# Hydraulic ground trainer for the Shuttle's robotic arm

## Who and why
Crews and instructors must rehearse, on the ground, carrying a suited colleague on a foot restraint around the payload-bay mock-up. They need a full-length, six-axis hydraulic arm that moves as the flight arm does. A dummy rides; no person does.

## Targets
- Quantity: one
- Reach: 15.3 m, shoulder pitch axis to tip
- Joint spacing: shoulder to elbow 6.38 m, elbow to wrist pitch 7.06 m, wrist pitch to wrist yaw 0.46 m

| Joint | Range | Speed |
|---|---|---|
| Shoulder yaw | ±180° | 2.3°/s |
| Shoulder pitch | −2° to 145° | 2.3°/s |
| Elbow | −160° to 2° | 3.2°/s |
| Wrist pitch, yaw | ±120° | 4.8°/s |
| Wrist roll | ±447° | 4.8°/s |

- Payload: 50 kg with the arm level, including restraint and our 2.2 m dummy
- Payload taken and released from the operator's station, with views from mid-arm and along the hand
- Mass: under 3.2 t with pedestal and dummy
- Nothing drops if power, oil pressure or a hose fails
- Hold-down screws can be retightened without lifting the arm off

## Must fit
- Mock-up frame: twelve M30 studs at (±530, ±530), (±530, ±120) and (±120, ±530) mm
- Shoulder centre 2,000 mm above that frame; yaw axis leaning 19.5° out of the bay
- Our power unit: 18 MPa, 40 L/min, ISO 7241 A couplings that cannot be swapped
- Our cabinet: 24 V, 7 A, RS-485

## Place and duty
- Heated hall
- Four-hour sessions of slow moves and long holds

## Cost and maker
- USD 750,000, built and fitted
- A general machine and plate shop; no money for dies or patterns, and its gear hob stops at module 8

## Design

## What each joint must hold

1. **The load case is the arm stretched out level.** From estimated link masses, that asks about 71 kN m at shoulder pitch, 24 at the elbow and 2.9 at wrist pitch. The leaning yaw axis feels gravity too: 71 × sin 19.5° = 24 kN m. With all 50 kg at the dummy's middle, 1.37 m off the roll axis, roll needs 0.67 kN m. The links must be weighed to confirm these figures.

## A shoulder that turns a full circle

2. **Both shoulder axes use two racks driving one pinion.** A cylinder on a crank loses over 70% of its lever at the ends of a 147° swing (cos 73.5° = 0.28). A vane cannot turn 360°. Racks keep their lever throughout.
   - Yaw: 110 mm pistons, 108 mm pitch radius. 2 × 9,503 mm² × 18 MPa × 0.108 m × 0.9 = 33 kN m.
   - Pitch: 150 mm pistons, 168 mm radius, 96 kN m. The level arm stands on about 12 MPa.
   - Teeth are module 12 in hardened 42CrMo4; I estimate 390 MPa at the pitch roots with the arm outstretched. The hob cannot cut them, so they are milled.

3. **A slewing ring carries the arm, and the yaw pinion only turns it.** The pinion's square floats in its hub, so the arm's tipping moment stays out of the pinion and its bearings; it passes through the housing, which is clamped between deck and top plate. The pinion's 90 mm bore passes the cables, and the hoses from an oil union below. Two hardened 25 mm dowels under each housing carry the yaw torque: at the 21 MPa relief pressure, up to 65 kN each, or 133 MPa.

## Slim joints further out

4. **Elbow and wrist use single-vane actuators.** Racks would put long cylinders out on the arm. Two opposed vanes would double the torque but cannot turn 180°, and the wrist needs 240°.
   - Elbow: 320 mm bore, 230 mm chamber, 34 kN m. Wrist: 160 mm bore, 104 mm chamber, 3.9 kN m.
   - One vane pushes its shaft sideways: at the elbow 18 MPa × 230 × 245 mm = 1.0 MN, or 52 MPa on two 130 × 75 mm bushes rated at 140. They are PTFE-lined, because no oil film builds at 3°/s.
   - Bodies are 7075 for light weight and strength; rotors and shafts are 42CrMo4.

5. **Roll uses a small piston motor and a 100:1 strain wave reducer,** since ±447° rules out a vane. The reducer is rated at 690 N m. A 20 N m brake on the motor amounts to 2 kN m at the tool, more than the reducer is rated for, and a slip ring passes the cables.

## Fifteen metres of boom

6. **The booms are stock 6061-T6 tube, 356 × 8 and 330 × 5 mm.** Even the full 71 kN m puts only 95 MPa in the upper one (section modulus 744,000 mm³), which yields at about 240. A steel tube of equal diameter and weight would have a 2.7 mm wall: hardly stiffer, and easily dented.

7. **Collars and flat cheeks join the tubes.** Welded flanges would soften the T6 tube where it works hardest. The collars are dowelled between the cheeks first; the tube then slides in and is bedded in 1.5 mm of epoxy, which takes up the errors of unmachined tube.

8. **The elbow axis lies 110 mm inside both boom centrelines.** On the centrelines, the upper tube would cross into the lower one's half of the fold out to 1.0 m from the axis at −160°, yet it ends only 0.655 m away.

## Taking hold of the dummy

9. **Three wire ropes snare a pin, and three ball screws draw it in.** Jaws would need the pin already centred; ropes gather it. Sloped cams turn the payload into line. The screws pull 4.2 kN, which on the 190 mm radius end plate resists 0.80 kN m of tipping. All 50 kg at the dummy's middle would ask about 0.85 (490 N × 1.74 m, from the plate's far rim). Some 21 kg lies nearer, but this joint has the thinnest margin. For a load overhead that is too little: before release, the screws' motor must be geared down until they pull 9 kN (9 × 0.19 = 1.71 kN m, twice the 0.85). Drawing in then takes over twice as long, and ropes and their swivels, snare brake, screws and bearings must be recalculated. A slower motor alone won't do: at its peak, a third above 9 kN, the ropes would ask 118 N m of the snare ring, and the brake there holds 117.

10. **One camera pans and tilts beside the elbow; another rolls with the hand** and looks along it at a target rod.

## Standing still when something fails

11. **Trapped oil holds the five large joints.** A mechanical brake for 71 kN m would be another large unit at the shoulder. Each axis has a lock valve that shuts without current or below 14 MPa. Each work port of a rack or vane actuator has a hose burst valve. At the shoulder it shuts only at 1.6 times the full-speed flow, so behind a hose a smaller split could let the tip sink at 1 m/s (1.6 × 2.3°/s at 15.3 m). Stainless steel tubes with welded ends therefore join these ports to their lock valves; none of them has to flex. They are 10 × 1.5 mm at shoulder and elbow, and 8 × 1.5 mm at the wrist. At the 21 MPa relief pressure the larger carries 21 × 10 / (2 × 1.5) = 70 MPa, about a third of its yield strength. The longest runs some 1.4 m between its fittings, where shaking and knocks would tire the welds. Before release, clamps must hold the tubes at least every 0.6 m.

## Lines and money

12. **Hoses run from manifold to manifold, with the control cable from board to board.** Lines run inside the booms, and grips hold them on both sides of elbow and wrist. The pressure and return couplings differ in size and gender.

13. **The price favours stock and repetition:** laser-cut plate, sawn tube, a welded pedestal, six like manifolds, four like boards and two like wrist actuators.

## Making, one of everything

- **Pedestal and foot restraint:** cut plate and square tube, welded, then painted. The top plate is drilled and reamed after welding.
- **Cheeks, legs, forks:** laser-cut flat 6061 plate; accurate holes are drilled and reamed afterwards.
- **Housings, collars, manifolds:** milled from solid, with features reachable from open faces.
- **Pinions, racks:** milled teeth, hardened, with bearing and sliding faces ground.
- **Barrels:** sawn from honed cylinder tube, then ground at the ends.
- **Vane bodies:** turned from forged rings and honed, so the bore runs straight through.
- **Small gears:** module 2, hobbed.
- **Oil tubes:** drawn stainless tube, bent, cut, and welded to bought cone nipples; each is tested at 32 MPa before it goes on.
- **Covers:** laser-cut 5052 sheet, bent or rolled where needed.
- **Line grips:** laser-cut acetal.
- **Bought:** slewing ring, bearings, seals, valves, union, roll drive, ball screws, gear motors, encoders, cameras, hoses, steel tube, cables and fasteners.

## Assembly and service

1. Weld and anchor the pedestal.
2. Build the yaw actuator on the bench, set it on its dowels, and add deck and slewing ring.
3. Lower on the turntable with the pitch gearbox, then fit the pitch cylinders.
4. Fit root cheeks and collars; slide in, grout and pin the upper boom.
5. Add the elbow, then the lower boom in the same way.
6. Add wrist, roll unit, hand and payload. In the wrist, the yaw actuator's two oil tubes go in first, and the cross block slides over their ends.
7. Connect the lines to the valves, which went on with each axis; flush, bleed, and prove the stop circuit.

Two plugged holes in the turntable pass over the hidden hold-down screws as the turret turns.

## Check against the brief

The model doesn't yet include the change in decision 9 or the tube clamps of decision 11: it still has the 4.2 kN screw drive, and oil tubes held only at their ends.

- **Quantity:** met; no process needs a die or pattern.
- **Reach and joint spacing:** met; 6,380 + 7,060 + 460 + 1,420 = 15,320 mm.
- **Ranges:** met by the actuators. Yaw pistons keep 25 mm at each end and pitch pistons 7 mm; the wrist vanes stop 7° short of their shoes, the elbow's over 35°. Roll has no stop, thanks to its slip ring. The loops of hose and cable are to be tested at both ends of travel.
- **Speeds:** to be tested. All axes together need 29 L/min of the 40.
- **Payload:** not met until the change in decision 9 is worked out: the hand resists 0.80 kN m of the 1.71 asked. Then to be tested, above all the hand's clamping and the roll drive, which needs up to 0.67 of its rated 0.69 kN m.
- **Remote capture and views:** to be tested. The pin's head has only 52 mm each way in the hand's bore, so steering must be fine.
- **Mass:** met by estimate, 2.8 t of the 3.2 allowed; to be weighed.
- **No drop:** to be tested once decision 11's tube clamps are on. Five joints have no mechanical brake and depend on valves, seals and the welds of decision 11's steel tubes.
- **Retightening:** to be tested with real tools under the shoulder.
- **Frame, shoulder position, couplings:** met; twelve 33 mm holes lie at the studs' places, the shoulder centre is drawn 2,000 mm up with its yaw axis leaning 19.5°, and the ISO 7241 A couplings are a DN 10 socket and a DN 12.5 plug.
- **24 V, 7 A:** to be tested. Lock valves, roll brake, elbow camera and hand can draw 6.7 A before the other boards' own needs. Those boards (3 × 1.5 W) and six servo valves (14 mA each) bring it to about 7.0 A, so before release the controller must be made to bar the hand's motors while the elbow camera pans or tilts.
- **RS-485:** met; one bus joins all four boards.
- **Long holds:** drift to be tested.
- **Cost:** not costed; decision 13 serves it, but bought units, shop hours and fitting must be priced against the USD 750,000 before release.

Two more trade-offs remain. The level arm sags an estimated 0.3 m, which no encoder sees, so the controller must allow for it. Parts reamed together stay matched pairs, so a spare must be reamed in place.

design.py (build123d, millimetres) builds the pieces and their assembly, and ends with product, the parts list, where each made piece names the folder of its shop programs. Its other words: bodies: what moves as one, the first standing still; joins: how the copies of a body hold; joints: a tree, each at 0 in the pose drawn; couples: gears, screws, belts and cables; cables: drawn only; order: each copy with the way it comes from, and how far; show: about six seconds of the product at work; stands: false if it is held, hung or bolted down; mounted: what a wall, door or bench holds; slings: cloth or cord fast to two bodies; part_of: the larger machine; yearly: how many are made in a year; spec: the ratings, loads, sizes and flows of such a product; drives: what moves each axis; tools: tool points with their payload; tolerances: datums, sizes and fits that matter, by piece. Part 1 of 7:

FILE: design.py
"""Hydraulic ground trainer of the Shuttle's manipulator: six axes, 15.3 m, with a suit dummy in its end effector."""

import math
from collections import defaultdict
from contextlib import contextmanager
from dataclasses import dataclass
from functools import cache, partial
from itertools import groupby

from build123d import *


# ---- Links and pose
SHOULDER_HEIGHT = 2000  # over the mockup's frame
LEAN = 19.5  # the yaw axis leans out of the bay
UPPER_LINK, LOWER_LINK, WRIST_LINK = 6380, 7060, 460
ELBOW_OFFSET = 110  # the elbow axis lies inside both booms, so that they can fold
YAW, PITCH, ELBOW_ANGLE, WRIST_PITCH, WRIST_YAW, ROLL = 30, 107, -126, -52, 0, 40
CAMERA_TILT, PAN_RANGE, TILT_RANGE = 15, (-150, 150), (-45, 45)
YAW_RANGE, PITCH_RANGE, ELBOW_RANGE, WRIST_RANGE, ROLL_RANGE = (-180, 180), (-2, 145), (-160, 2), (-120, 120), (-447, 447)
WORKING_MPA, RELIEF_MPA, EFFICIENCY = 18, 21, 0.9

# ---- Threads and holes
THREAD_PITCH = {3: 0.5, 4: 0.7, 5: 0.8, 6: 1, 8: 1.25, 10: 1.5, 12: 1.75, 14: 1.5, 16: 2, 20: 2.5, 32: 1.5}  # M14 x 1.5 is the oil port to ISO 9974, M32 x 1.5 a gland's
TAP_DRILL = {3: 2.5, 4: 3.3, 5: 4.2, 6: 5, 8: 6.8, 10: 8.5, 12: 10.2, 14: 12.5, 16: 14, 20: 17.5, 32: 30.5}
CLEARANCE = {3: 3.4, 4: 4.5, 5: 5.5, 6: 6.6, 8: 9, 10: 11, 12: 13.5, 16: 17.5, 20: 22, 30: 33}
COUNTERBORE = {5: 9.5, 6: 11, 16: 26, 20: 33}
HEAD_D = {3: 5.5, 4: 7, 5: 8.5, 6: 10, 8: 13, 10: 16, 12: 18, 16: 24, 20: 30}  # ISO 4762
BUTTON_HEAD = {4: (7.6, 2.2), 6: (10.5, 3.3), 10: (17.5, 5.5)}  # ISO 7380: diameter, height
HEX_HEAD = {20: (30, 12.5)}  # ISO 4017: across flats, height
NUT = {8: (13, 6.8), 12: (18, 10.8), 16: (24, 14.8), 20: (30, 18)}  # ISO 4032: across flats, height
THIN_NUT = {8: (13, 4), 12: (18, 6)}  # ISO 4035
WASHER = {12: (13, 24, 2.5), 16: (17, 30, 3), 20: (21, 37, 3)}  # ISO 7089: bore, outside, thickness
THICK_WASHER = {16: (17, 40, 6), 20: (21, 44, 8)}  # DIN 7349
WIDE_WASHER = {4: (4.3, 12, 1)}  # ISO 7093
PORT, PORT_DEPTH, GALLERY = 14, 14, 7.5
BURST_PORT_DEPTH, BURST_VALVE_L = 27, 11  # an actuator's port is deep enough for a hose burst valve under its fitting
SLIP, SQUEEZE = 0.06, 0.5  # the play of a pilot or journal on its diameter; how far a sliding seal is drawn into what it presses on
PRESS, BOND_LINE = 0.04, 0.1  # a bearing seat's interference on its diameter; the film of glue in a bonded seat
DOWEL_OVER = 0.015  # hardened dowels are ground to m6
SHIM = 0.5  # picked at assembly, to give each pair of tapered roller bearings its preload
UP, DOWN, AHEAD, BACK, LEFT, RIGHT = (0, 0, 1), (0, 0, -1), (1, 0, 0), (-1, 0, 0), (0, 1, 0), (0, -1, 0)

# ---- Pedestal
FOOT_W, FOOT_T, FOOT_HOLE, ANCHOR_AT = 1200, 20, 300, (530, 120)
COLUMN_W, COLUMN_D, COLUMN_T, COLUMN_LINE_Z = 520, 470, 8, 600
GUSSET_L, GUSSET_H, GUSSET_T, GUSSET_NOSE = 320, 450, 15, 30
HATCH, HATCH_Z, HATCH_LAP = (360, 400, 3), 940, 30
TOP_PLATE, TOP_PLATE_HOLE = (680, 560, 25), 345
PANEL, PANEL_Y, PANEL_HOLE_Z = (300, 150, 8), -380, 95
PANEL_HOLES = {"Pressure coupling": -60, "Panel socket": 0, "Return coupling": 60, "Spill nipple": 120}
LINE_HOLE, LINE_SPACING, BUSH_L = 25, 60, 16

# ---- Rack actuators of the shoulder
MODULE, PRESSURE_ANGLE, BACKLASH, ROOT_FILLET = 12, 25, 0.1, 4  # 390 MPa at the pitch teeth's roots under the outstretched arm, 670 at relief pressure
HALF_T, END_WALL, CAVITY_R, RACK_GAP, DOWEL_D = 125, 50, 20, 2, 16
JOURNAL, PINION_SHOULDER, BEARING_Z, SQUARE, SQUARE_L = 170, 184, 80, 130, 78
SHOULDER_BEARING, SHOULDER_SEAL = (170, 230, 38), (170, 200, 15)  # tapered roller bearing 32934, lip seal DIN 3760
CARTRIDGE_D, CARTRIDGE_T, CARTRIDGE_SPIGOT, CARTRIDGE_REACH, CARTRIDGE_PCD = 340, 25, 270, 50, 305
PAD_L, PAD_T, PAD_CHAMFER, PAD_CORNER = 150, 20, 10, 10.5
FLANGE_T, CAP_T, BARREL_SEAT, BARREL_STEP, FACE_CORD = 25, 60, 10, 0.3, 4
FLANGE_LEAD_IN, FLANGE_DOWEL, FLANGE_DOWEL_IN = (30, 7), (10, 30), 14  # the cone that closes the piston's seal: degrees, length
PISTON_T, PISTON_PLAY, PISTON_PILOT = 50, 0.3, (25, 10)
PISTON_SEAL, GUIDE_RING, GUIDE_RING_AT = (7.75, 6.3), (1.5, 9.7), 14  # grooves, the seal's to ISO 7425-1: depth, width; from the piston's middle
SLIPPER_T, SEAL_RING_W, SEAL_SQUEEZE = 2.6, 4, 0.9  # the piston seal's PTFE slipper, and the rubber ring that presses it out
CAP_PORT_Z, ROD_SUPPORT_T, ROD_SUPPORT_AT, CASE_PORT, CASE_DRAIN = 35, 20, 445, (110, 40), (170, -208)
PISTON_SCREW_SUNK, BONDED_SEAL, BARREL_LEAD_IN = 18, (16.7, 24, 1.5), (0.3, 5)
NOTCH_W, NOTCH_H = 120, 70  # the lines pass under the pitch housing
HOUSING_FOOT, FOOT_ROOT = (55, 50), 10.5  # at each end of the pitch housing: how far it stands out, its height
TORQUE_DOWEL, YAW_DOWEL_AT, YAW_DOWEL_SEAT = (25, 60), (290, 100), 20  # two under each housing carry the yaw torque: 65 kN, or 133 MPa, at relief pressure


@dataclass(frozen=True)
class RackActuator:
    """The pinion turns about z. Two racks run along x, at y = +-offset."""

    name: str
    teeth: int
    offset: int
    rack_w: int
    rack_h: int
    gaps: int
    mid_angle: float  # of the joint when the racks are central
    half_l: int
    low: int
    high: int
    bore: int
    barrel_d: int
    barrel_l: int
    cap_w: int
    rod: int
    rod_at: int
    square_z: int
    screws: tuple  # through this half; the other half's come back at -x
    dowels: tuple

    @property
    def pitch_r(self):
        return MODULE * self.teeth / 2

    @property
    def depth(self):
        return self.rack_w / 2 + 4

    @property
    def rack_l(self):
        return 2 * (self.half_l + FLANGE_T - BARREL_SEAT) + self.barrel_l - PISTON_T

    @property
    def cap_z(self):
        return FLANGE_T - 2 * BARREL_SEAT + self.barrel_l

    @property
    def rod_l(self):
        return self.cap_z + CAP_T + THICK_WASHER[self.rod][2] + 3 * self.rod + 4

    @property
    def seat_d(self):
        return self.barrel_d - 2 * BARREL_STEP

    @property
    def seal_d(self):
        return (self.bore + self.barrel_d) // 2

    def torque(self, mpa):
        return round(2 * math.pi * self.bore**2 / 4 * mpa * self.pitch_r * EFFICIENCY / 1000, -2)


YAW_RACKS = RackActuator("Yaw", teeth=18, offset=124, rack_w=92, rack_h=56, gaps=22, mid_angle=0, half_l=320, low=-250, high=250,
                         bore=110, barrel_d=130, barrel_l=780, cap_w=180, rod=16, rod_at=66, square_z=165,
                         screws=((145, 205), (145, -205), (295, 0)), dowels=((0, 205), (0, -205)))
PITCH_RACKS = RackActuator("Pitch", teeth=28, offset=186, rack_w=132, rack_h=60, gaps=16, mid_angle=90 - 1.5 * 360 / 28, half_l=260, low=-410, high=310,
                           bore=150, barrel_d=175, barrel_l=500, cap_w=240, rod=20, rod_at=92, square_z=155,
                           screws=((130, 272), (150, -300), (235, 0)), dowels=((0, 272), (0, -290)))
YAW_PINION_BORE, YAW_PINION_TAIL = 90, 165
UNION_D, UNION_CORE, UNION_BORE, UNION_L, UNION_FLANGE, UNION_PCD, UNION_PILOT, UNION_PORT_R = 130, 90, 36, 125, (168, 15), 150, 5, 31
UNION_COLLAR, UNION_LUG, UNION_LUG_Z, UNION_PIN_AT, UNION_PIN_ANGLE = (110, 5), (155, 36, 10), 25, 140, 120

# ---- Turret
TURNTABLE_D, TURNTABLE_T, TURNTABLE_HOLE = 900, 50, 110
SLEW_D, SLEW_SPLIT, SLEW_BORE, SLEW_H, SLEW_STEP, SLEW_PCD, SLEW_INNER_PCD = 744, 650, 550, 70, 10, 700, 600
DECK_D, DECK_T, DECK_TONGUE, DECK_TONGUE_W = 660, 45, 540, 100
SLEW_PILOT, SLEW_PLAY, DECK_RIM_W = 5, 0.25, 15  # the deck's rim centres the slewing ring, and the ring the turntable
DECK_BOLT_R, DECK_BOLT_ANGLE, DECK_BOLT_SEAT = 238, 69, (40, 21)  # inside the slewing ring; a counterbore for head and washer
CORNER_BOLT_AT = (290, 225)  # through top plate and yaw housing, from below and outside the column
HOUSING_BOLT_X, HOUSING_BOLT_Z = 290, (25, 100)
ACCESS_HOLE, ACCESS_ANGLES = 25, (60, 39)  # turning the turret brings them over each screw of the ring's inner race, and of the deck
INDEX_ANGLE, INDEX_AT, INDEX_POST, INDEX_SWITCH_Z = 27, 495, (70, 30, 200), 105
RESOLVER_D, RESOLVER_L, RESOLVER_Z, RESOLVER_STUB, RESOLVER_ROTOR, RESOLVER_SCREW = 110, 60, 262, 20, (44, 36), 35
CAP_SPIGOT = (56, 8)  # it centres the cap, and so the resolver's stub, in the pinion's end
ARM_T, ARM_BEND, ARM_W, ARM_REACH, ARM_FOOT, ARM_FOOT_W = 4, 5, 44, 150, 55, 64
SHOULDER_BOX_AT = (-190, -205)


@dataclass(frozen=True)
class Hub:
    """A steel hub on a square shaft end, bolted and dowelled outside a cheek, with the cap that holds it on."""

    name: str
    square: int
    boss_d: int
    boss_l: int
    flange_d: int
    flange_t: int
    bolt: int
    bolts: int
    pcd: int
    dowel: int
    cap_d: int
    cap_t: int
    cap_screw: int
    cap_screws: tuple


SHOULDER_HUB = Hub("Shoulder", SQUARE, boss_d=230, boss_l=55, flange_d=400, flange_t=25, bolt=20, bolts=12, pcd=330, dowel=25,
                   cap_d=200, cap_t=12, cap_screw=12, cap_screws=((40, 0), (-40, 0)))
ELBOW_HUB = Hub("Elbow", 96, boss_d=160, boss_l=43, flange_d=270, flange_t=20, bolt=16, bolts=8, pcd=224, dowel=16,
                cap_d=156, cap_t=20, cap_screw=16, cap_screws=((24, 24), (-24, 24), (-24, -24), (24, -24)))
WRIST_HUB = Hub("Wrist", 44, boss_d=76, boss_l=31, flange_d=136, flange_t=12, bolt=8, bolts=8, pcd=110, dowel=8,
                cap_d=74, cap_t=10, cap_screw=16, cap_screws=((0, 0),))


# ---- Vane actuators of elbow and wrist
@dataclass(frozen=True)
class VaneActuator:
    """A honed body between two heads, about z. The heads' pilots carry the side force of the one vane into its bore. Shoe and ports face -x."""

    name: str
    hub: Hub
    chamber: int  # half of its length
    body_d: int
    half_w: int
    bore: int
    rotor_d: int
    vane_w: int
    root_r: float
    end_play: float  # at each end of the rotor, before the tie rods are tightened: they draw each head in by 0.1 at the elbow, 0.04 at the wrist
    strip: tuple  # the grooves of the vane's and the shoe's seals: width, depth
    port_x: int
    ports: tuple  # y and z of each
    key: tuple  # DIN 6885: width, height, length, depth in the shaft
    rod: int
    rods: int
    rod_pcd: int
    dowel: tuple
    shoe_pin: tuple
    shoe_pin_at: tuple
    cord: int
    ring_d: int
    pilot: int
    head_t: int
    spigot_d: int
    spigot_l: int
    bush: tuple  # bore, outside, length, flange
    seal_z: float  # the shaft seal's groove, behind the head's inner face
    leg_t: int
    cheek_t: int

    @property
    def shaft_d(self):
        return self.bush[0]

    @property
    def body_z(self):
        return self.chamber + self.pilot

    @property
    def leg_z(self):
        return self.body_z + self.head_t

    @property
    def hub_z(self):
        return self.leg_z + self.spigot_l

    @property
    def cheek_z(self):
        return self.hub_z + self.hub.boss_l - self.cheek_t

    @property
    def shaft_end(self):
        return self.hub_z + self.hub.boss_l + self.hub.flange_t - 2

    @property
    def rod_l(self):
        return 2 * math.ceil(self.leg_z + self.leg_t + WASHER[self.rod][2] + NUT[self.rod][1] + 1.5)

    def torque(self, mpa):
        return round(mpa * 2 * self.chamber * (self.bore**2 - self.rotor_d**2) / 8 * EFFICIENCY / 1000, -1)


ELBOW_VANES = VaneActuator("Elbow", ELBOW_HUB, chamber=115, body_d=410, half_w=205, bore=320, rotor_d=170, vane_w=50, root_r=10.5, end_play=0.2, strip=(8, 6),
                           port_x=194, ports=((48, -80), (-48, 0)), key=(32, 18, 220, 11), rod=20, rods=12, rod_pcd=366,
                           dowel=(12, 30), shoe_pin=(25, 70), shoe_pin_at=(114, 31), cord=4, ring_d=334, pilot=20, head_t=55,
                           spigot_d=230, spigot_l=12, bush=(130, 135, 75, 156), seal_z=3, leg_t=15, cheek_t=15)
WRIST_VANES = VaneActuator("Wrist", WRIST_HUB, chamber=52, body_d=240, half_w=108, bore=160, rotor_d=84, vane_w=24, root_r=10.5, end_play=0.1, strip=(5, 4),
                           port_x=108, ports=((24, -28), (-24, 28)), key=(18, 11, 100, 7), rod=12, rods=8, rod_pcd=190,
                           dowel=(8, 24), shoe_pin=(12, 36), shoe_pin_at=(57, 15), cord=3, ring_d=169, pilot=12, head_t=23,
                           spigot_d=110, spigot_l=8, bush=(60, 65, 28, 75), seal_z=7.5, leg_t=10, cheek_t=12)
VANE_PLAY, SHOE_PLAY = 0.25, 0.1  # at the rotor's rim and at the shoe's land; the shaft sags 0.1 under full pressure, and seals close both
CLOCKING_PLAY = 0.3  # round a head's dowels in the body: the pilot centres each head, and the shoe's pins set one to the other
SHOE_PIN_SLIP = 0.03  # the pins are pressed into the heads and slide into the shoe, whose holes are this much larger
HUB_PLAY = 0.2  # between each hub and its bush's flange: pressure and warm oil spread the heads more than the steel shaft
SHOE_ANGLE, SHOE_LAND, SHOE_CORNER = 30, 10, 0.85  # half angles of the shoe and of its land on the bore; its corners are cut back from the ports
SHAFT_SEAL, HUB_SEAL, CORNER_SEAL, BODY_LEAD_IN = (5.5, 4.2), (5.5, 4), (3, 5, 4), (1, 3)  # grooves: radial, axial; the shaft's to ISO 7425-2; the corner seal has a foot
BUSH_FLANGE_T, PORT_SPOT_D = 2.5, 36
READ_HEAD, READ_HEAD_SCREWS, READ_HEAD_GAP, ENCODER_RING_T = (40, 36, 6), (30, 26), 1, 5  # the screws: behind its nose, and apart
BIG_SWITCH, SMALL_SWITCH = (12, 90), (8, 36)  # thread (pitch 1) and length of the proximity switches

# ---- Valves: pad to ISO 10372 size 04
MANIFOLD_W, MANIFOLD_H, MANIFOLD_SCREWS, MANIFOLD_GRIP = 90, 50, 74, 30
VALVE_SCREWS, VALVE_PORTS, GALLERY_AT, SUPPLY_Z, WORK_Z = (65, 44.4), 22.2, 14, 35, 16
LOCK_VALVE, LOCK_COIL, SERVO_VALVE, SERVO_CAP, STAND_H = (90, 70, 40), (26, 26), (90, 64, 37), (48, 56, 33), 100
FITTING_L, FITTING_HEX, FITTING_STUD, ELBOW_FITTING_H, COUPLING_BACK = 26, 19, 12, 20, 30
CHECK_VALVE, PRESSURE_SWITCH, RETURN_RELIEF_L = (9, 8), (17, 45), 50
INTERLOCK_MPA, RETURN_RELIEF_MPA = 14, 3.5  # the outstretched arm stands on 12 MPa, and the roll motor's shaft seal bears 7


# ---- Booms and their cheeks
@dataclass(frozen=True)
class Boom:
    """A tube from start to end along its link, with rectangular collars that the cheeks are bolted to."""

    name: str
    d: int
    wall: int
    start: int
    end: int
    collar_w: int
    collar_h: int
    collars: tuple
    pinned: tuple  # the collars at the tube's ends, where a hole costs it no strength
    bolt: int
    dowel: int
    dowel_depth: int


ROOT_COLLARS, LEG_COLLARS = (1100, 1280, 1600), (5390, 5700)
UPPER_BOOM = Boom("Upper", 356, 8, 1075, 5725, collar_w=380, collar_h=400, collars=ROOT_COLLARS + LEG_COLLARS, pinned=(1100, 5700), bolt=20, dowel=25, dowel_depth=25)
LOWER_BOOM = Boom("Lower", 330, 5, 530, 6335, collar_w=460, collar_h=370, collars=(555, 865), pinned=(555,), bolt=16, dowel=16, dowel_depth=20)
COLLAR_T, COLLAR_BOLT_Y, COLLAR_DOWEL_Y, COVER_T, COVER_SCREW_AT = 50, 135, 100, 3, 150
BEDDING, BOOM_PIN = 1.5, (16, 35)  # epoxy, poured round the tube as it is sold, takes up its errors of size and roundness
ROOT_R, ROOT_L, ROOT_END_W, ROOT_T, ROOT_TONGUE, ROOT_TONGUE_W = 290, 1350, 544, 20, 1630, (440, 380)
LINE_CLAMP, LINE_CLAMP_SCREWS, LINE_SLOT, LINE_Z, LINE_TURN, LINE_ENTRY, LINE_EXIT = (190, 45, 20), 160, 17, 30, 330, 1740, 5000
LINE_CLAMP_AT = {1: ((480, -160), (1400, 0)), -1: ((480, 0), (1400, 0))}  # on the near and the far cheek
LINE_STRAIGHT, VIDEO_ENTRY, WRIST_BOX_LINE = 990, (1080, 180), (5950, 45)  # the last two: along the lower boom, degrees round it
ENTRY_PLATE, ENTRY_WINDOW, ENTRY_SCREW_ANGLE = (48, 60, 2), (32, 34), 20  # degrees round the boom, length along it
ELBOW_LEG_NOSE, ELBOW_LEG_NOSE_W = 290, 200
ELBOW_LEG_KNEES, ELBOW_WINDOW, ELBOW_WINDOW_D, ELBOW_MANIFOLD = (-330, -280), (-370, 150), 170, (-550, 140)
TRAY, TRAY_T, TRAY_BEND, TRAY_NOTCH, TRAY_POSTS = (390, 400, 55), 2, 2, (110, 42), (330, 160)
SPACER_D, SPACER_BORE = 14, 7
ELBOW_R, ELBOW_NOSE, ELBOW_NOSE_W = 250, 1000, 160
CAMERA_DECK_T, CAMERA_AT = 8, (630, -120)
CAMERA_POST_H, CAMERA_POST_D, CAMERA_POST_FLANGE, CAMERA_POST_T, CAMERA_POST_PCD = 210, 60, 120, 10, 96
PAN_BASE_D, PAN_BASE_H, YOKE_T, TILT_H, CAMERA = 90, 70, 14, 220, (400, 130, 140)
LENS_D, WRIST_LENS_D, LENS_SUNK = 90, 60, 12


# ---- Grips for the lines on both sides of elbow and wrist
@dataclass(frozen=True)
class Grip:
    """Two like halves, which two screws close on a row of lines."""

    name: str
    lines: tuple  # their diameters
    pitch: int

    def place(self, k):
        return (k - (len(self.lines) - 1) / 2) * self.pitch


HOSE_GRIP, ELBOW_GRIP = Grip("Hose", (14, 14), LINE_SPACING), Grip("Elbow lead", (10, 6, 8), 14)
PITCH_GRIP, YAW_GRIP = Grip("Pitch lead", (5, 5, 4, 4, 8, 6, 5, 4, 4), 11), Grip("Yaw line", (8, 8, 4, 4, 8, 6, 5), 11)
GRIP, GRIP_SCREWS, GRIP_SQUEEZE, GRIP_SPACERS = (140, 14, 15), 124, 0.4, {"Short": 45, "Long": 74}  # a half: length, height, thickness
LEG_GRIP_AT, CHEEK_GRIP_X, CHEEK_WAY_X = (-558, -30), 390, 465  # on the elbow's legs and cheeks
NECK_GRIP_X, WRIST_GRIP_X, HAND_GRIP_X = 330, 170, 120  # from the wrist's axes

# ---- Neck and wrist
FORK_BLOCK_H, FORK_BLOCK_T, FORK_BLOCK_PITCH, FORK_BOLT_Y, BLOCK_BORE = 174, 50, 124, 44, 100
FORK_DOWEL, FORK_DOWEL_Y, FORK_DOWEL_DEPTH = (16, 32), 70, 23  # they carry the wrist's moments, 14 kN each; the screws hold the plates on
CONE_SCREWS = ((80, 25), (80, -25), (-80, 25), (-80, -25), (0, 68), (0, -68))
CONE_FLOOR, CONE_PILOT, CONE_HOLE, TUBE_PLAY = 18, 5, 80, 0.4  # spigots are turned to suit their tubes
FORK_R, NECK_FORK_L, NECK_FORK_W, YAW_FORK_L, ROLL_MANIFOLD_AT = 80, 640, 240, 375, 288
CROSS_BLOCK_T, WRIST_LEG_BOLT, WRIST_LEG_L = 70, 215, 240


@dataclass(frozen=True)
class Cone:
    """A turned cup from a fork block out to a tube, which its spigot centres."""

    small_d: int
    big_d: int
    tube_wall: int
    rise: int
    rim: int
    spigot_l: int
    spigot_wall: int

    @property
    def spigot_d(self):
        return self.big_d - 2 * self.tube_wall - TUBE_PLAY


NECK_CONE = Cone(250, LOWER_BOOM.d, LOWER_BOOM.wall, rise=75, rim=10, spigot_l=60, spigot_wall=14)
ROLL_CONE = Cone(220, 380, 5, rise=80, rim=5, spigot_l=30, spigot_wall=16)
NECK_SCREW, NECK_SCREWS = 10, 12
WRIST_BOX_AT, SADDLE_W, SADDLE_H, SADDLE_T = 6170, 130, 12, 20

# ---- Roll unit, along the tool from the yaw axis
BULKHEAD_Z, BULKHEAD_T, BULKHEAD_SPIGOT, BULKHEAD_BORE, BULKHEAD_WAYS = 604, 25, 15, 60, ((0, 155),)
DRUM_TIE_PCD, SKIRT_TIE_PCD, TIES = 354, 336, 8  # long M8 screws clamp drum and skirt between shoulders, which 843 N m load with 1.3 kN a screw
REDUCER_D, REDUCER_BODY, REDUCER_FLANGE_T, REDUCER_L, REDUCER_PCD, REDUCER_OUT, REDUCER_OUT_PCD, REDUCER_RATIO = 226, 186, 22, 104, 206, 140, 100, 100
BRAKE_D, BRAKE_L, MOTOR_D, MOTOR_L, MOTOR_FLANGE_T, MOTOR_PCD, MOTOR_SHAFT = 124, 50, 84, 110, 12, 106, 18
BRAKE_DISC_Z, GENERATOR_SLEEVE, GENERATOR_CAP = 10, (18.5, 22), (26, 5)  # the shoulder on the motor's shaft; bore, outside; diameter, thickness
GENERATOR_SCREW, MOTOR_SHAFT_THREAD, FLEXSPLINE_DEPTH = 6, 16, 42  # the shaft's centre hole is DIN 332 DS M6
SLIP_RING, SLIP_RING_L, SLIP_RING_PCD, SLIP_RING_DRIVE = (236, 280, 340), 80, 310, 258
ROLL_FACE, ROLL_FLANGE_D, ROLL_FLANGE_T, ROLL_PCD, ROLL_PILOT = 760, 290, 30, 200, 60

# ---- End effector
BACK_PLATE_T, MID_PLATE_Z, MID_PLATE_T, END_PLATE_Z, END_PLATE_T, END_PLATE_BORE = 15, 860, 20, 1400, 20, 150
SKIRT_BORE, SKIRT_PLAY, SKIRT_RELIEF, SKIRT_GAP, SKIRT_FLAT = 360, 0.1, 0.8, 5, 0.5  # the skirt rolls, and reaches back over the slip ring
SHELL_D, SHELL_WALL, SHELL_ROD_PCD, SHELL_SPIGOT = 280, 2, 340, 5
BALL_SCREW_D, BALL_SCREW_LEAD, BALL_SCREW_PCD, BALL_NUT, BALL_NUT_FLANGE, BALL_NUT_SCREWS = 12, 4, 230, (24, 25), (26, 48, 10), 36
SMALL_BEARING, RACE_STEP, RING_BEARING = (8, 22, 7), 2, (170, 196, 13)  # 708, and a thin four-point contact bearing
WAVE_SPRING, WAVE_SPRING_FREE = (17.5, 21.5, 3), 5  # behind each ball screw's floating bearing: bore, outside, fitted height; free height
GEAR_MODULE, GEAR_W, GEAR_HUB, GEAR_GAP, GEAR_BACKLASH = 2, 10, (26, 10), 5, 0.1
CENTRE_TEETH, SCREW_TEETH, RING_TEETH, SNARE_TEETH = 75, 40, 96, 18
GEAR_MOTOR_D, GEAR_MOTOR_L, GEAR_MOTOR_PCD, GEAR_MOTOR_PILOT, SMALL_SHAFT, SMALL_SHAFT_L = 42, 150, 32, 20, 8, 45
GEAR_MOTOR_SHAFT, MOTOR_KEY, MOTOR_KEY_TOP = 12, (4, 20), 7.5  # DIN 6885: width, length; from the shaft's axis
CARRIAGE_Z, CARRIAGE_D, CARRIAGE_T, CARRIAGE_BORE = 1090, 272, 15, 130
STOP_POST_D, STOP_GAP = 16, 5  # behind the place where a payload is drawn tight: the ropes' reserve for bedding in
RING_GEAR_Z, RING_BEARING_Z, RING_BORE, ROPE_ROOM = 1120, 1136, 144, 29
SNARE_R, SNARE_OPEN, SNARE_TURN, SNARE_ANGLE = 79, 125, 80, 60  # a rope's two pivots: their radius, and the angle between them when it lies back in the ring
SWIVEL_D, SWIVEL_HEAD_D, SWIVEL_HEAD_T, SWIVEL_COLLAR_T, SWIVEL_END, SWIVEL_PLAY = 8, 12, 3, 1.5, 3, 0.1
TANG_T, TANG_OVER, RING_PIN_H, LID_PIN_H = 4, 5, 6, 11.5  # a swivel's tang, and how far it goes on past the pin; the pins from ring and lid
E_CLIP = (6, 12, 0.7)  # DIN 6799: groove, outside, thickness
ROPE_D, ROPE_BEND, ROPE_STRAIGHT, ROPE_SHORT = 4, 12, 11, 1  # its bend over the pin's head, so far from the shank; it is taut before the carriage is home
CLEVIS, CLEVIS_PIN, CLEVIS_SLOT, SWAGE = (9, 12), 4, (4.2, 8.5), (7, 32)  # a rope's fork: size, length behind the pin; its slot; its swaged shank
FIXED_RING_D, FIXED_RING_T, RING_SPACER_PCD = 212, 10, 244
RING_KEEPER_PCD = 204  # three wide washers reach 2 mm over the bearing's outer ring
SNARE_MOTOR_ANGLE, SNARE_SWITCH_PCD, SNARE_SWITCH_ANGLES, PAYLOAD_SWITCH_PCD, PAYLOAD_SWITCH_ANGLES = 60, 168, (180, 300), 250, (150, 270)
CABLE_HOLE, MID_PLATE_WAYS = 13.5, (220, 180)

# ---- The wrist camera rolls with the tool, and looks along it at the target
WRIST_CAMERA, WRIST_CAMERA_R, WRIST_CAMERA_Z = (110, 90, 90), 415, 890
CAMERA_ARM_T, CAMERA_ARM_PAD, CAMERA_ARM_STRUT, CAMERA_ARM_TOE = 20, (84, 40), 25, (22, 12)
CAMERA_ARM_FEET, CAMERA_ARM_SLANT, CAMERA_GLAND_Z = (638, 880), 40, 795  # the toes' tips; the long strut's width along the tool

# ---- Grapple fixture, foot restraint and dummy
GRAPPLE_D, GRAPPLE_T, PIN_D, PIN_L, PIN_HEAD, PIN_FOOT = 500, 10, 19, 230, (40, 15), (50, 8)
PIN_HEAD_ROUND, PIN_ROOT = 8, 1.5  # the ropes bend over the one
CAM_FROM, CAM_TO, CAM_H, CAM_T, CAM_LAND, CAM_SLOPE, CAM_ANGLE = 35, 100, 36, 40, 10, 30, 60  # the slopes turn a payload 10 degrees into line
TARGET_ROD, TARGET_D, TARGET_PLATE, TARGET_SCREWS = (16, 100), 100, (40, 6), (170, 225)  # in line, the camera sees the rod's tip in the middle of the disc
PAD, PAD_SCREWS, POST, POST_L, POST_LEAN, POST_CAP_T = (150, 150, 10), 116, (70, 5), 755, 9, 6
STUB, STUB_AT, STANCHION, STANCHION_AT, STANCHION_L, STANCHION_LEAN = (50, 4), 50, (40, 2), 420, 1420, 7
RESTRAINT_X, RESTRAINT_Z, RESTRAINT_TILT, RESTRAINT_PLATE, RESTRAINT_HEEL = 272, 2090, 5, (660, 400, 15), 200
BOOT, BOOT_AT, STANCE, BOOT_SCREWS = (340, 150, 130), 55, 250, (-50, 150)
HELMET_D, HELMET_AT, VISOR_TILT, VISOR_CUT = 350, (55, 2060), 65, 10
LEG_ROWS = ((110, 85), (200, 108), (330, 112), (470, 122), (600, 126), (760, 138), (1000, 140))  # height, radius
ARM_ROWS = ((0, 100), (200, 104), (380, 92), (520, 88), (700, 74), (780, 62), (900, 66), (980, 35))  # from the shoulder, radius
TORSO_ROWS = ((800, 20, 185, 265), (950, 20, 205, 280), (1150, 25, 215, 275), (1450, 35, 240, 295), (1750, 40, 245, 320), (1910, 45, 175, 235))
BACKPACK, BACKPACK_AT, SHOULDER_AT, SUIT_FOLD = (330, 580, 790), (-375, 1600), (50, 365, 1760), 7
SUIT_RING, WAIST_ROW, ARM_RING_ROWS = (12, 30), 2, (1, 5)  # the suit's bearings: how far they stand out, their width; the rows that they lie at

# ---- Electrics
BOARD, BOARD_SCREWS, BOARD_SPACER = (120, 90, 1.6), (110, 80), 6
SOCKET_X, SOCKET_Z, BUS, BRIDGE, INPUT = 38, 5, 0, 17, 35  # the sockets' mouths face both ends; their places along y
BOX, BOX_WALL, BOX_SCREWS, LID_T, LID_SCREWS = (200, 140, 60), 8, 150, 3, (184, 124)
GLAND, GLAND_HEX, GLAND_L, GLAND_Z = 32, 36, 26, 32
GLAND_WAYS = {BUS: (0, 0, 10), BRIDGE: (4.5, 8, 5), INPUT: (9, -3, 5)}  # each socket's lead has its own hole in the insert: across, up, diameter

# ---- Sizes that follow
TURNTABLE_Z = PITCH_RACKS.low - TURNTABLE_T
DECK_Z = TURNTABLE_Z - SLEW_STEP - SLEW_H - DECK_T
YAW_PINION_Z = DECK_Z - HALF_T
TOP_PLATE_Z = YAW_PINION_Z - HALF_T - TOP_PLATE[2]
PEDESTAL_Y = -TOP_PLATE_Z * math.sin(math.radians(LEAN))
COLUMN_H = SHOULDER_HEIGHT + TOP_PLATE_Z * math.cos(math.radians(LEAN)) - FOOT_T
ROOT_Z = UPPER_BOOM.collar_w / 2
COVER_L = LOWER_BOOM.collars[1] - LOWER_BOOM.collars[0] + COLLAR_T
TRAY_AT = (sum(LEG_COLLARS) / 2 - UPPER_LINK, ELBOW_OFFSET)
FORK_BLOCK_W, CROSS_BLOCK_W = 2 * WRIST_VANES.cheek_z, 2 * WRIST_VANES.leg_z
NECK_SCREW_Z = NECK_CONE.rise + NECK_CONE.rim + NECK_CONE.spigot_l / 2
DRUM_Z, DRUM_END = YAW_FORK_L + ROLL_CONE.rise + ROLL_CONE.rim, BULKHEAD_Z + BULKHEAD_SPIGOT
SKIRT_Z, SKIRT_FLAT_R = BULKHEAD_Z + BULKHEAD_T + SKIRT_GAP, ROLL_CONE.big_d / 2 - SKIRT_FLAT
SIGHT_Y = (CAMERA_ARM_T + WRIST_CAMERA[2]) / 2
SHELL_Z, TIP_Z = MID_PLATE_Z + MID_PLATE_T, END_PLATE_Z + END_PLATE_T
RING_FACE_Z = RING_BEARING_Z + RING_BEARING[2] + 1
RING_LID_Z = RING_FACE_Z + ROPE_ROOM
FIXED_RING_L = RING_LID_Z + FIXED_RING_T - RING_BEARING_Z
CARRIAGE_TRAVEL = END_PLATE_Z - RING_BEARING_Z - FIXED_RING_L - SWIVEL_END
SNARE_MOTOR_R = GEAR_MODULE * (RING_TEETH + SNARE_TEETH) / 2


# ======================================================================== Features that many pieces share
def polar(r, angle, z=0):
    return (r * math.cos(math.radians(angle)), r * math.sin(math.radians(angle)), z)


def ring(pcd, count, z=0, start=0):
    """A bolt circle."""
    return [polar(pcd / 2, start + 360 * k / count, z) for k in range(count)]


def grid(x, y, z=0, centre=(0, 0)):
    """The four corners of a pattern x by y."""
    return [(centre[0] + i * x / 2, centre[1] + j * y / 2, z) for i, j in ((1, 1), (-1, 1), (-1, -1), (1, -1))]


def level(points, z):
    return [(p[0], p[1], z) for p in points]


def facing(point, way):
    """A place at point with its z along way."""
    return Location(Plane(origin=point, z_dir=way))


def tangent(point, r, side):
    """Where a line from point touches the circle r about the origin, counterclockwise (1) or clockwise (-1) of it."""
    return polar(r, math.degrees(math.atan2(point[1], point[0]) + side * math.acos(r / math.hypot(*point))))[:2]


def chamfered(profile):
    """A turned profile of (r, z), in which (r, z, c) is a corner broken by c."""
    points = []
    for before, (r, z, *c), after in zip(profile[-1:] + profile[:-1], profile, profile[1:] + profile[:1]):
        for other in (before, after) if c else ():
            share = c[0] / math.hypot(other[0] - r, other[1] - z)
            points.append((r + (other[0] - r) * share, z + (other[1] - z) * share))
        points += [] if c else [(r, z)]
    return points


def half_section(profile):
    """The sketch that is revolved about z."""
    return Face(Wire.make_polygon([(r, 0, z) for r, z in chamfered(profile)]))


def annulus(inner_d, outer_d, z0, z1, c=0):
    edge = (c,) if c else ()
    inner = edge if inner_d else ()
    return [(inner_d / 2, z0, *inner), (outer_d / 2, z0, *edge), (outer_d / 2, z1, *edge), (inner_d / 2, z1, *inner)]


def groove(inner_d, outer_d, z0, z1):
    revolve(half_section(annulus(inner_d, outer_d, z0, z1)), Axis.Z, mode=Mode.SUBTRACT)


@cache
def drill_body(steps):
    """What drills of (diameter, depth) take out below z = 0, from the largest on; the last leaves its point."""
    profile, top = [(0, 0)], 0
    for d, depth in steps:
        profile += [(d / 2, -top), (d / 2, -depth)]
        top = depth
    return Solid.revolve(half_section([*profile, (0, -top - 0.3 * steps[-1][0])]), 360, Axis.Z)


HOLE_TABLE = []  # mouth, the way it looks, steps: of every hole drawn


def drill(way, points, *steps):
    """Holes from points on a face that looks along way; way None: a round face about z."""
    mouths = [(tuple(p), way or (*tuple(p)[:2], 0)) for p in points]
    HOLE_TABLE.extend((*mouth, steps) for mouth in mouths)
    with Locations([facing(*mouth) for mouth in mouths]):
        add(drill_body(steps), mode=Mode.SUBTRACT)


def tap(way, points, m, depth):
    drill(way, points, (m, depth), (TAP_DRILL[m], depth + 3 * THREAD_PITCH[m]))


def clear(way, points, m, through, sunk=0):
    """Clearance holes for screws M m, counterbored to sunk."""
    drill(way, points, *([(COUNTERBORE[m], sunk)] if sunk else []), (CLEARANCE[m], through))


def port(way, points, depth, thread=PORT_DEPTH):
    drill(way, points, (PORT, thread), (TAP_DRILL[PORT], thread + 3), (GALLERY, depth))


def ream(way, points, d, depth, over=0):
    """Blind holes for dowels and pilots."""
    drill(way, points, (d + over, depth), (d - (0.3 if d <= 12 else 0.5), depth + 0.5))


def line_holes(mouths, wall):
    for way, point in mouths:
        drill(way, [point], (LINE_HOLE, 2 * wall))


def gear_face(module, teeth, pressure_angle, backlash):
    """Involute teeth, one of them on +x."""
    alpha, r = math.radians(pressure_angle), module * teeth / 2
    base, root, tip = r * math.cos(alpha), r - 1.25 * module, r + module

    def flank(radius, centre, side):
        roll = math.acos(min(1, base / radius))
        half = (math.pi * module / 2 - backlash) / (2 * r) + math.tan(alpha) - alpha - math.tan(roll) + roll
        return Vector(polar(radius, centre + side * math.degrees(half)))

    radii, edges = [max(base, root) + (tip - max(base, root)) * k / 4 for k in range(5)], []
    for at in (360 * k / teeth for k in range(teeth)):
        for side in (-1, 1):
            edges.append(Edge.make_spline([flank(q, at, side) for q in radii]))
            edges += [Edge.make_line(flank(root, at, side), flank(base, at, side))] if base > root else []
        edges.append(Edge.make_three_point_arc(flank(tip, at, -1), polar(tip, at), flank(tip, at, 1)))
        edges.append(Edge.make_three_point_arc(flank(root, at, 1), polar(root, at + 180 / teeth), flank(root, at + 360 / teeth, -1)))
    return Face(Wire(edges))


def cut_gaps(gear, tip_r, z0, z1):
    gaps = Face(Wire.make_circle(tip_r + 2), [gear.outer_wire()])
    extrude(gaps.moved(Pos(0, 0, z0)), z1 - z0, dir=UP, mode=Mode.SUBTRACT)


def cut_teeth(module, teeth, pressure_angle, backlash, z0, z1):
    cut_gaps(gear_face(module, teeth, pressure_angle, backlash), module * (teeth / 2 + 1), z0, z1)


def mill_square(across, z0, z1):
    with BuildSketch(Plane.XY.offset(z0)) as outside:
        Rectangle(2 * across, 2 * across)
        Rectangle(across, across, mode=Mode.SUBTRACT)
    extrude(outside.sketch, z1 - z0, mode=Mode.SUBTRACT)


def face_groove_sizes(d, cord):
    """The walls of the groove for an O-ring of mean diameter d, which lies against the outer one."""
    return d - 1.4 * cord, d + cord


def face_groove(d, cord, z, depth):
    """That deep below (or, if negative, above) z."""
    groove(*face_groove_sizes(d, cord), z - depth, z)


def turned(profile):
    with BuildPart() as body:
        revolve(half_section(profile), Axis.Z)
    return body.part


def tube(d, wall, length):
    with BuildPart() as stock:
        with BuildSketch():
            Circle(d / 2)
            Circle(d / 2 - wall, mode=Mode.SUBTRACT)
        extrude(amount=length)
    return stock.part


def box_tube(w, h, wall, length, start=0, end=0):
    """A box section along z; its ends are mitred, rising toward +x."""
    with BuildPart() as stock:
        with BuildSketch(Plane.XY.offset(-w)):
            RectangleRounded(w, h, 2 * wall)
            RectangleRounded(w - 2 * wall, h - 2 * wall, wall, mode=Mode.SUBTRACT)
        extrude(amount=length + 2 * w)
        split(bisect_by=Plane(Rot(0, -start, 0)), keep=Keep.TOP)
        split(bisect_by=Plane(Pos(0, 0, length) * Rot(0, -end, 0)), keep=Keep.BOTTOM)
    return stock.part


def rod(d, length):
    return turned(annulus(0, d, 0, length, 0.5))


def bent_strip(points, t, radius):
    """The side view of sheet t thick that lies to the left of points, with bends of that inner radius."""
    legs = [(Vector(b) - Vector(a)).normalized() for a, b in zip(points, points[1:])]
    lefts = [Vector(-way.Y, way.X) for way in legs]
    inner = [Vector(p) + (a + b) * (t / (1 + a.dot(b))) for p, a, b in zip(points, lefts[:1] + lefts, lefts + lefts[-1:])]
    with BuildSketch() as side:
        Polygon(*points, *((p.X, p.Y) for p in reversed(inner)), align=None)
        for corner, other, a, b in zip(points[1:], inner[1:], legs, legs[1:]):
            for at, r in zip((corner, other), (radius + t, radius) if a.cross(b).Z > 0 else (radius, radius + t)):
                fillet(side.vertices().sort_by_distance(Vector(at))[0], r)
    return side.sketch


# ======================================================================== Pedestal
ANCHORS = [*grid(2 * ANCHOR_AT[0], 2 * ANCHOR_AT[0]), *grid(2 * ANCHOR_AT[0], 2 * ANCHOR_AT[1]), *grid(2 * ANCHOR_AT[1], 2 * ANCHOR_AT[0])]
DECK_BOLTS = grid(*polar(2 * DECK_BOLT_R, DECK_BOLT_ANGLE)[:2])
LONG_SLEW_BOLTS = ring(SLEW_INNER_PCD, 4, start=45)  # four of the slewing ring's screws go on through the deck into the housing
CORNER_BOLTS = grid(2 * CORNER_BOLT_AT[0], 2 * CORNER_BOLT_AT[1])
YAW_DOWELS = [(side * YAW_DOWEL_AT[0], side * YAW_DOWEL_AT[1]) for side in (1, -1)]
TOP_PLATE_DOWELS = [(x, -y) for x, y in YAW_DOWELS]
COLUMN_WAYS = [(UP, (x, y, COLUMN_T)) for x, y in ((-LINE_SPACING / 2, COLUMN_LINE_Z), (LINE_SPACING / 2, COLUMN_LINE_Z), (0, PANEL_HOLE_Z), (0, COLUMN_LINE_Z + LINE_SPACING))]
HATCH_SCREWS = grid(HATCH[0] - HATCH_LAP, HATCH[1] - HATCH_LAP)


def column_height(y):
    """Up to the leaning top plate, so far behind the column's middle."""
    return COLUMN_H + y * math.tan(math.radians(LEAN))


@cache
def make_foot_plate():
    with BuildPart() as plate:
        with BuildSketch():
            RectangleRounded(FOOT_W, FOOT_W, 40)
            Circle(FOOT_HOLE / 2, mode=Mode.SUBTRACT)
        extrude(amount=FOOT_T)
        clear(UP, level(ANCHORS, FOOT_T), 30, FOOT_T)
    return plate.part


@cache
def make_column_side():
    half = COLUMN_D / 2
    with BuildPart() as plate:
        with BuildSketch():
            Polygon((-half, 0), (half, 0), (half, column_height(half)), (-half, column_height(-half)), align=None)
        extrude(amount=COLUMN_T)
    return plate.part


@cache
def make_column_front():
    with BuildPart() as plate:
        Box(COLUMN_W - 2 * COLUMN_T, column_height(-COLUMN_D / 2), COLUMN_T, align=(Align.CENTER, Align.MIN, Align.MIN))
        line_holes(COLUMN_WAYS, COLUMN_T)
    return plate.part


@cache
def make_column_back():
    """Through its window a hand reaches the rotary union and the yaw encoder."""
    with BuildPart() as plate:
        with BuildSketch():
            Rectangle(COLUMN_W - 2 * COLUMN_T, column_height(COLUMN_D / 2 - COLUMN_T), align=(Align.CENTER, Align.MIN))
            with Locations((0, HATCH_Z)):
                RectangleRounded(HATCH[0] - 2 * HATCH_LAP, HATCH[1] - 2 * HATCH_LAP, 60, mode=Mode.SUBTRACT)
        extrude(amount=COLUMN_T)
        tap(UP, [(x, HATCH_Z + y, COLUMN_T) for x, y, _ in HATCH_SCREWS], 6, COLUMN_T)
    return plate.part


@cache
def make_hatch():
    with BuildPart() as plate:
        with BuildSketch():
            RectangleRounded(*HATCH[:2], 15)
        extrude(amount=HATCH[2])
        clear(UP, level(HATCH_SCREWS, HATCH[2]), 6, HATCH[2])
    return plate.part


@cache
def make_gusset():
    with BuildPart() as gusset:
        with BuildSketch():
            Polygon((GUSSET_NOSE, 0), (GUSSET_L, 0), (GUSSET_L, GUSSET_NOSE), (GUSSET_NOSE, GUSSET_H), (0, GUSSET_H), (0, GUSSET_NOSE), align=None)
        extrude(amount=GUSSET_T)
    return gusset.part

@cache
def make_top_plate():
    with BuildPart() as plate:
        with BuildSketch():
            RectangleRounded(*TOP_PLATE[:2], 30)
            Circle(TOP_PLATE_HOLE / 2, mode=Mode.SUBTRACT)
        extrude(amount=TOP_PLATE[2])
        tap(UP, level(DECK_BOLTS, TOP_PLATE[2]), 20, TOP_PLATE[2])
        clear(UP, level(CORNER_BOLTS, TOP_PLATE[2]), 16, TOP_PLATE[2])
        clear(UP, level(TOP_PLATE_DOWELS, TOP_PLATE[2]), 12, TOP_PLATE[2])  # for a drift; the dowels stand on a step, and cannot drop out
        drill(UP, level(TOP_PLATE_DOWELS, TOP_PLATE[2]), (TORQUE_DOWEL[0], YAW_DOWEL_SEAT))
    return plate.part


@cache
def make_panel():
    """Takes the power unit's two couplings, which differ in size and gender, the cabinet's plug, and the open nipple for spilt oil."""
    with BuildPart() as panel:
        with BuildSketch():
            Rectangle(*PANEL[:2], align=(Align.CENTER, Align.MIN))
            fillet(vertices().group_by(Axis.Y)[-1], 15)
        extrude(amount=PANEL[2])
        tap(UP, [(x, PANEL_HOLE_Z, PANEL[2]) for x in PANEL_HOLES.values()], 20, PANEL[2])
    return panel.part


# ======================================================================== Rack actuators
CARTRIDGE_SCREWS = ring(CARTRIDGE_PCD, 6, start=30)
HOUSING_BOLTS = [(side * HOUSING_BOLT_X, z) for side in (1, -1) for z in HOUSING_BOLT_Z]
HOUSING_DOWEL = HOUSING_BOLT_X, sum(HOUSING_BOLT_Z) / 2
UNION_SCREWS, UNION_PIN = ring(UNION_PCD, 4), polar(UNION_PIN_AT, UNION_PIN_ANGLE)


def read_head_place(ring_d, angle, z):
    return Rot(0, 0, angle) * Pos(ring_d / 2 + READ_HEAD_GAP, 0, z)


def read_head_screws(ring_d, angle, z):
    return [tuple((read_head_place(ring_d, angle, z) * Pos(READ_HEAD_SCREWS[0], side * READ_HEAD_SCREWS[1] / 2)).position) for side in (1, -1)]


def case_port(s):
    """It vents the room behind the pistons. The yaw housing leans toward it, and drains there too; the pitch housing has a drain of its own."""
    return CASE_PORT[0], s.high, CASE_PORT[1]


def flange_dowels(s, z=0):
    return ring(s.cap_w - 2 * FLANGE_DOWEL_IN, 2, z)


def rod_holes(s, end):
    return [(end * s.half_l, side * s.offset + row * s.rod_at, s.rod_at) for side in (1, -1) for row in (1, -1)]


def housing_half(s):
    """Split at z = 0. Two like halves, one turned over about y, close round pinion and racks; split and end faces get flange sealant."""
    back = s.offset + s.rack_h / 2
    with BuildPart() as half:
        with BuildSketch():
            with Locations((0, (s.low + s.high) / 2)):
                RectangleRounded(2 * s.half_l, s.high - s.low, 3)
            Circle(CARTRIDGE_SPIGOT / 2, mode=Mode.SUBTRACT)
            if s is PITCH_RACKS:
                with Locations((0, s.low + HOUSING_FOOT[1] / 2)):
                    RectangleRounded(2 * (s.half_l + HOUSING_FOOT[0]), HOUSING_FOOT[1], 3)
                fillet([v for v in vertices() if math.dist((abs(v.X), v.Y), (s.half_l, s.low + HOUSING_FOOT[1])) < 0.01], FOOT_ROOT)
                with Locations((0, s.low)):
                    RectangleRounded(NOTCH_W, 2 * NOTCH_H, CAVITY_R, mode=Mode.SUBTRACT)
        extrude(amount=HALF_T)
        with BuildSketch():
            Rectangle(2 * (s.half_l - END_WALL), 2 * s.offset)
            with Locations((0, s.offset), (0, -s.offset)):
                Rectangle(2 * s.half_l, s.rack_h + 2 * RACK_GAP)
            RectangleRounded(PAD_L + 0.2, 2 * (back + PAD_T + 0.05), PAD_CORNER)
        extrude(amount=s.depth, mode=Mode.SUBTRACT)
        clear(UP, level(s.screws, HALF_T), 16, HALF_T, sunk=17)
        tap(DOWN, [(-x, y, 0) for x, y in s.screws], 16, 36)
        ream(DOWN, level(s.dowels, 0), DOWEL_D, 26)
        tap(UP, level(CARTRIDGE_SCREWS, HALF_T), 10, 24)
        for end in (1, -1):
            tap((end, 0, 0), rod_holes(s, end), s.rod, 2 * s.rod + 2)
            ream((end, 0, 0), [(end * s.half_l, side * s.offset, s.cap_w / 2 - FLANGE_DOWEL_IN) for side in (1, -1)], FLANGE_DOWEL[0], FLANGE_DOWEL[1] / 2 + 1)
        tap(LEFT, [(side * MANIFOLD_SCREWS / 2, s.high, MANIFOLD_SCREWS / 2) for side in (1, -1)], 6, 12)
        drill(LEFT, [case_port(s)], (PORT, PORT_DEPTH), (TAP_DRILL[PORT], s.high - back - RACK_GAP + 1))
        if s is PITCH_RACKS:
            clear(LEFT, [(x, s.low + HOUSING_FOOT[1], z) for x, z in HOUSING_BOLTS], 20, HOUSING_FOOT[1])
            ream(RIGHT, [(HOUSING_DOWEL[0], s.low, HOUSING_DOWEL[1])], TORQUE_DOWEL[0], TORQUE_DOWEL[1] / 2 + 1)
            drill(UP, [(*CASE_DRAIN, HALF_T)], (PORT, PORT_DEPTH), (TAP_DRILL[PORT], HALF_T - s.depth + 1))
        else:
            clear(UP, level(DECK_BOLTS, HALF_T), 20, HALF_T)
            clear(UP, level(CORNER_BOLTS, HALF_T), 16, HALF_T)
            tap(UP, level(LONG_SLEW_BOLTS, HALF_T), 16, 46)
            ream(UP, level(YAW_DOWELS, HALF_T), TORQUE_DOWEL[0], TORQUE_DOWEL[1] - YAW_DOWEL_SEAT + 1)
    return half.part


@cache
def make_yaw_housing_half():
    return housing_half(YAW_RACKS)


@cache
def make_pitch_housing_half():
    return housing_half(PITCH_RACKS)


def pinion_profile(s):
    """From the teeth out: shoulder, bearing and seal journal (m6), and the round that the square is cut from."""
    tip, face, journal = s.pitch_r + MODULE, s.rack_w / 2, (JOURNAL + PRESS) / 2
    inner = [(tip, face, 1), (PINION_SHOULDER / 2, face), (PINION_SHOULDER / 2, BEARING_Z, 1), (journal, BEARING_Z)]
    top = [*inner, (journal, s.square_z, 0.5), (JOURNAL / 2 - 1, s.square_z), (JOURNAL / 2 - 1, s.square_z + SQUARE_L, 1)]
    if s is PITCH_RACKS:
        end, recess = s.square_z + SQUARE_L, CAP_SPIGOT[0] / 2
        top += [(recess, end, 0.5), (recess, end - CAP_SPIGOT[1])]
        tail, bore = top, (0,)
    else:
        tail, bore = [*inner, (journal, YAW_PINION_TAIL, 1)], (YAW_PINION_BORE / 2, 1)
    return [(bore[0], -tail[-1][1], *bore[1:]), *((r, -z, *c) for r, z, *c in reversed(tail)), *top, (bore[0], top[-1][1], *bore[1:])]


def pinion_outline(s):
    gear = gear_face(MODULE, s.teeth, PRESSURE_ANGLE, BACKLASH)
    return gear.fillet_2d(ROOT_FILLET, [v for v in gear.vertices() if math.hypot(v.X, v.Y) < s.pitch_r - 1.24 * MODULE])


def pinion(s):
    with BuildPart() as shaft:
        revolve(half_section(pinion_profile(s)), Axis.Z)
        cut_gaps(pinion_outline(s), s.pitch_r + MODULE, -s.rack_w / 2, s.rack_w / 2)
        for end in (1, -1) if s is PITCH_RACKS else (1,):
            mill_square(SQUARE - 0.06, end * s.square_z, end * (s.square_z + SQUARE_L))
            if s is PITCH_RACKS:
                tap((0, 0, end), level(SHOULDER_HUB.cap_screws, end * (s.square_z + SQUARE_L)), SHOULDER_HUB.cap_screw, 24)
        if s is YAW_RACKS:
            tap(DOWN, level(UNION_SCREWS, -YAW_PINION_TAIL), 8, 15)
    return shaft.part


@cache
def make_yaw_pinion():
    return pinion(YAW_RACKS)


@cache
def make_pitch_pinion():
    return pinion(PITCH_RACKS)


def rack_gap(s):
    """One gap between two teeth, with its root in a full radius."""
    line, slope = s.offset - s.pitch_r, math.tan(math.radians(PRESSURE_ANGLE))
    half = (math.pi * MODULE / 2 + BACKLASH) / 2
    with BuildSketch() as gap:
        Polygon((0, line - half / slope), (half + MODULE * slope, line + MODULE), (-half - MODULE * slope, line + MODULE), align=None)
        fillet(gap.vertices().sort_by(Axis.Y)[0], ROOT_FILLET)
    return gap.sketch


def rack(s):
    """Along x on its cylinders' axis, with the teeth toward +z. A reamed seat in each end centres the piston."""
    gap = rack_gap(s)
    with BuildPart() as bar:
        Box(s.rack_l, s.rack_w, s.rack_h)
        with BuildSketch(Plane.XZ):
            with GridLocations(math.pi * MODULE, 0, s.gaps, 1):
                add(gap)
        extrude(amount=s.rack_w / 2, both=True, mode=Mode.SUBTRACT)
        for end in (1, -1):
            ream((end, 0, 0), [(end * s.rack_l / 2, 0, 0)], PISTON_PILOT[0], PISTON_PILOT[1] + 1)
            tap((end, 0, 0), [(end * s.rack_l / 2, 0, 0)], 16, 42)
    return bar.part


@cache
def make_yaw_rack():
    return rack(YAW_RACKS)


@cache
def make_pitch_rack():
    return rack(PITCH_RACKS)


def rack_pad(s):
    """The rack's back slides on z = 0. The chamfers clear the corners of its recess."""
    with BuildPart() as pad:
        Box(PAD_L, 2 * s.depth - 0.4, PAD_T, align=(Align.CENTER, Align.CENTER, Align.MIN))
        chamfer(pad.edges().filter_by(Axis.Y).group_by(Axis.Z)[-1], PAD_CHAMFER)
    return pad.part


@cache
def make_yaw_rack_pad():
    return rack_pad(YAW_RACKS)


@cache
def make_pitch_rack_pad():
    return rack_pad(PITCH_RACKS)


def piston_profile(s):
    r, pilot, seat = s.bore / 2 - PISTON_PLAY, (PISTON_PILOT[0] - SLIP) / 2, PISTON_T - PISTON_SCREW_SUNK
    return [(CLEARANCE[16] / 2, -PISTON_PILOT[1]), (pilot, -PISTON_PILOT[1], 1), (pilot, 0), (r, 0, 1), (r, PISTON_T, 1),
            (COUNTERBORE[16] / 2, PISTON_T), (COUNTERBORE[16] / 2, seat), (CLEARANCE[16] / 2, seat)]


def piston_grooves(s):
    """For the seal, and for the guide ring on each side of it."""
    return [(s.bore - 2 * depth, s.bore, PISTON_T / 2 + at - width / 2, PISTON_T / 2 + at + width / 2)
            for (depth, width), at in ((PISTON_SEAL, 0), (GUIDE_RING, GUIDE_RING_AT), (GUIDE_RING, -GUIDE_RING_AT))]


def piston(s):
    """A bonded seal lies under the head of its screw."""
    with BuildPart() as disc:
        revolve(half_section(piston_profile(s)), Axis.Z)
        for sizes in piston_grooves(s):
            groove(*sizes)
    return disc.part


@cache
def make_yaw_piston():
    return piston(YAW_RACKS)


@cache
def make_pitch_piston():
    return piston(PITCH_RACKS)


def barrel_profile(s):
    """Both ends are ground to seat in flange and cap. The mouth at z = 0 is wider than the flange's bore, so that the seal meets no edge."""
    (wider, long), r, seat, step = BARREL_LEAD_IN, s.barrel_d / 2, s.seat_d / 2, BARREL_SEAT + 2
    return [(s.bore / 2 + wider, 0), (seat, 0), (seat, step), (r, step), (r, s.barrel_l - step), (seat, s.barrel_l - step), (seat, s.barrel_l),
            (s.bore / 2, s.barrel_l), (s.bore / 2, long)]


@cache
def make_yaw_barrel():
    return turned(barrel_profile(YAW_RACKS))


@cache
def make_pitch_barrel():
    return turned(barrel_profile(PITCH_RACKS))


def flange_bore(s):
    return s.bore + 0.2


def barrel_flange(s):
    """Dowels put it on the rack's axis. It goes over the piston together with the barrel, cone first."""
    r, (angle, long), seat = flange_bore(s) / 2, FLANGE_LEAD_IN, FLANGE_T - BARREL_SEAT
    with BuildPart() as flange:
        with BuildSketch():
            RectangleRounded(s.cap_w, s.cap_w, 8)
        extrude(amount=FLANGE_T)
        revolve(half_section([(0, 0), (r + long * math.tan(math.radians(angle)), 0), (r, long), (r, seat), (0, seat)]), Axis.Z, mode=Mode.SUBTRACT)
        groove(0, s.seat_d + SLIP, seat, FLANGE_T)
        drill(UP, grid(2 * s.rod_at, 2 * s.rod_at, FLANGE_T), (s.rod + 0.5, FLANGE_T))
        drill(UP, flange_dowels(s, FLANGE_T), (FLANGE_DOWEL[0], FLANGE_T))
    return flange.part


@cache
def make_yaw_barrel_flange():
    return barrel_flange(YAW_RACKS)


@cache
def make_pitch_barrel_flange():
    return barrel_flange(PITCH_RACKS)


def bleed_ports(s):
    """At the top of the bore, whichever way up the cap is mounted; a yaw cap whose port is uppermost is bled there."""
    return [polar(s.bore / 2 - 5, angle, CAP_T) for angle in ((180,) if s is YAW_RACKS else (90, 270))]
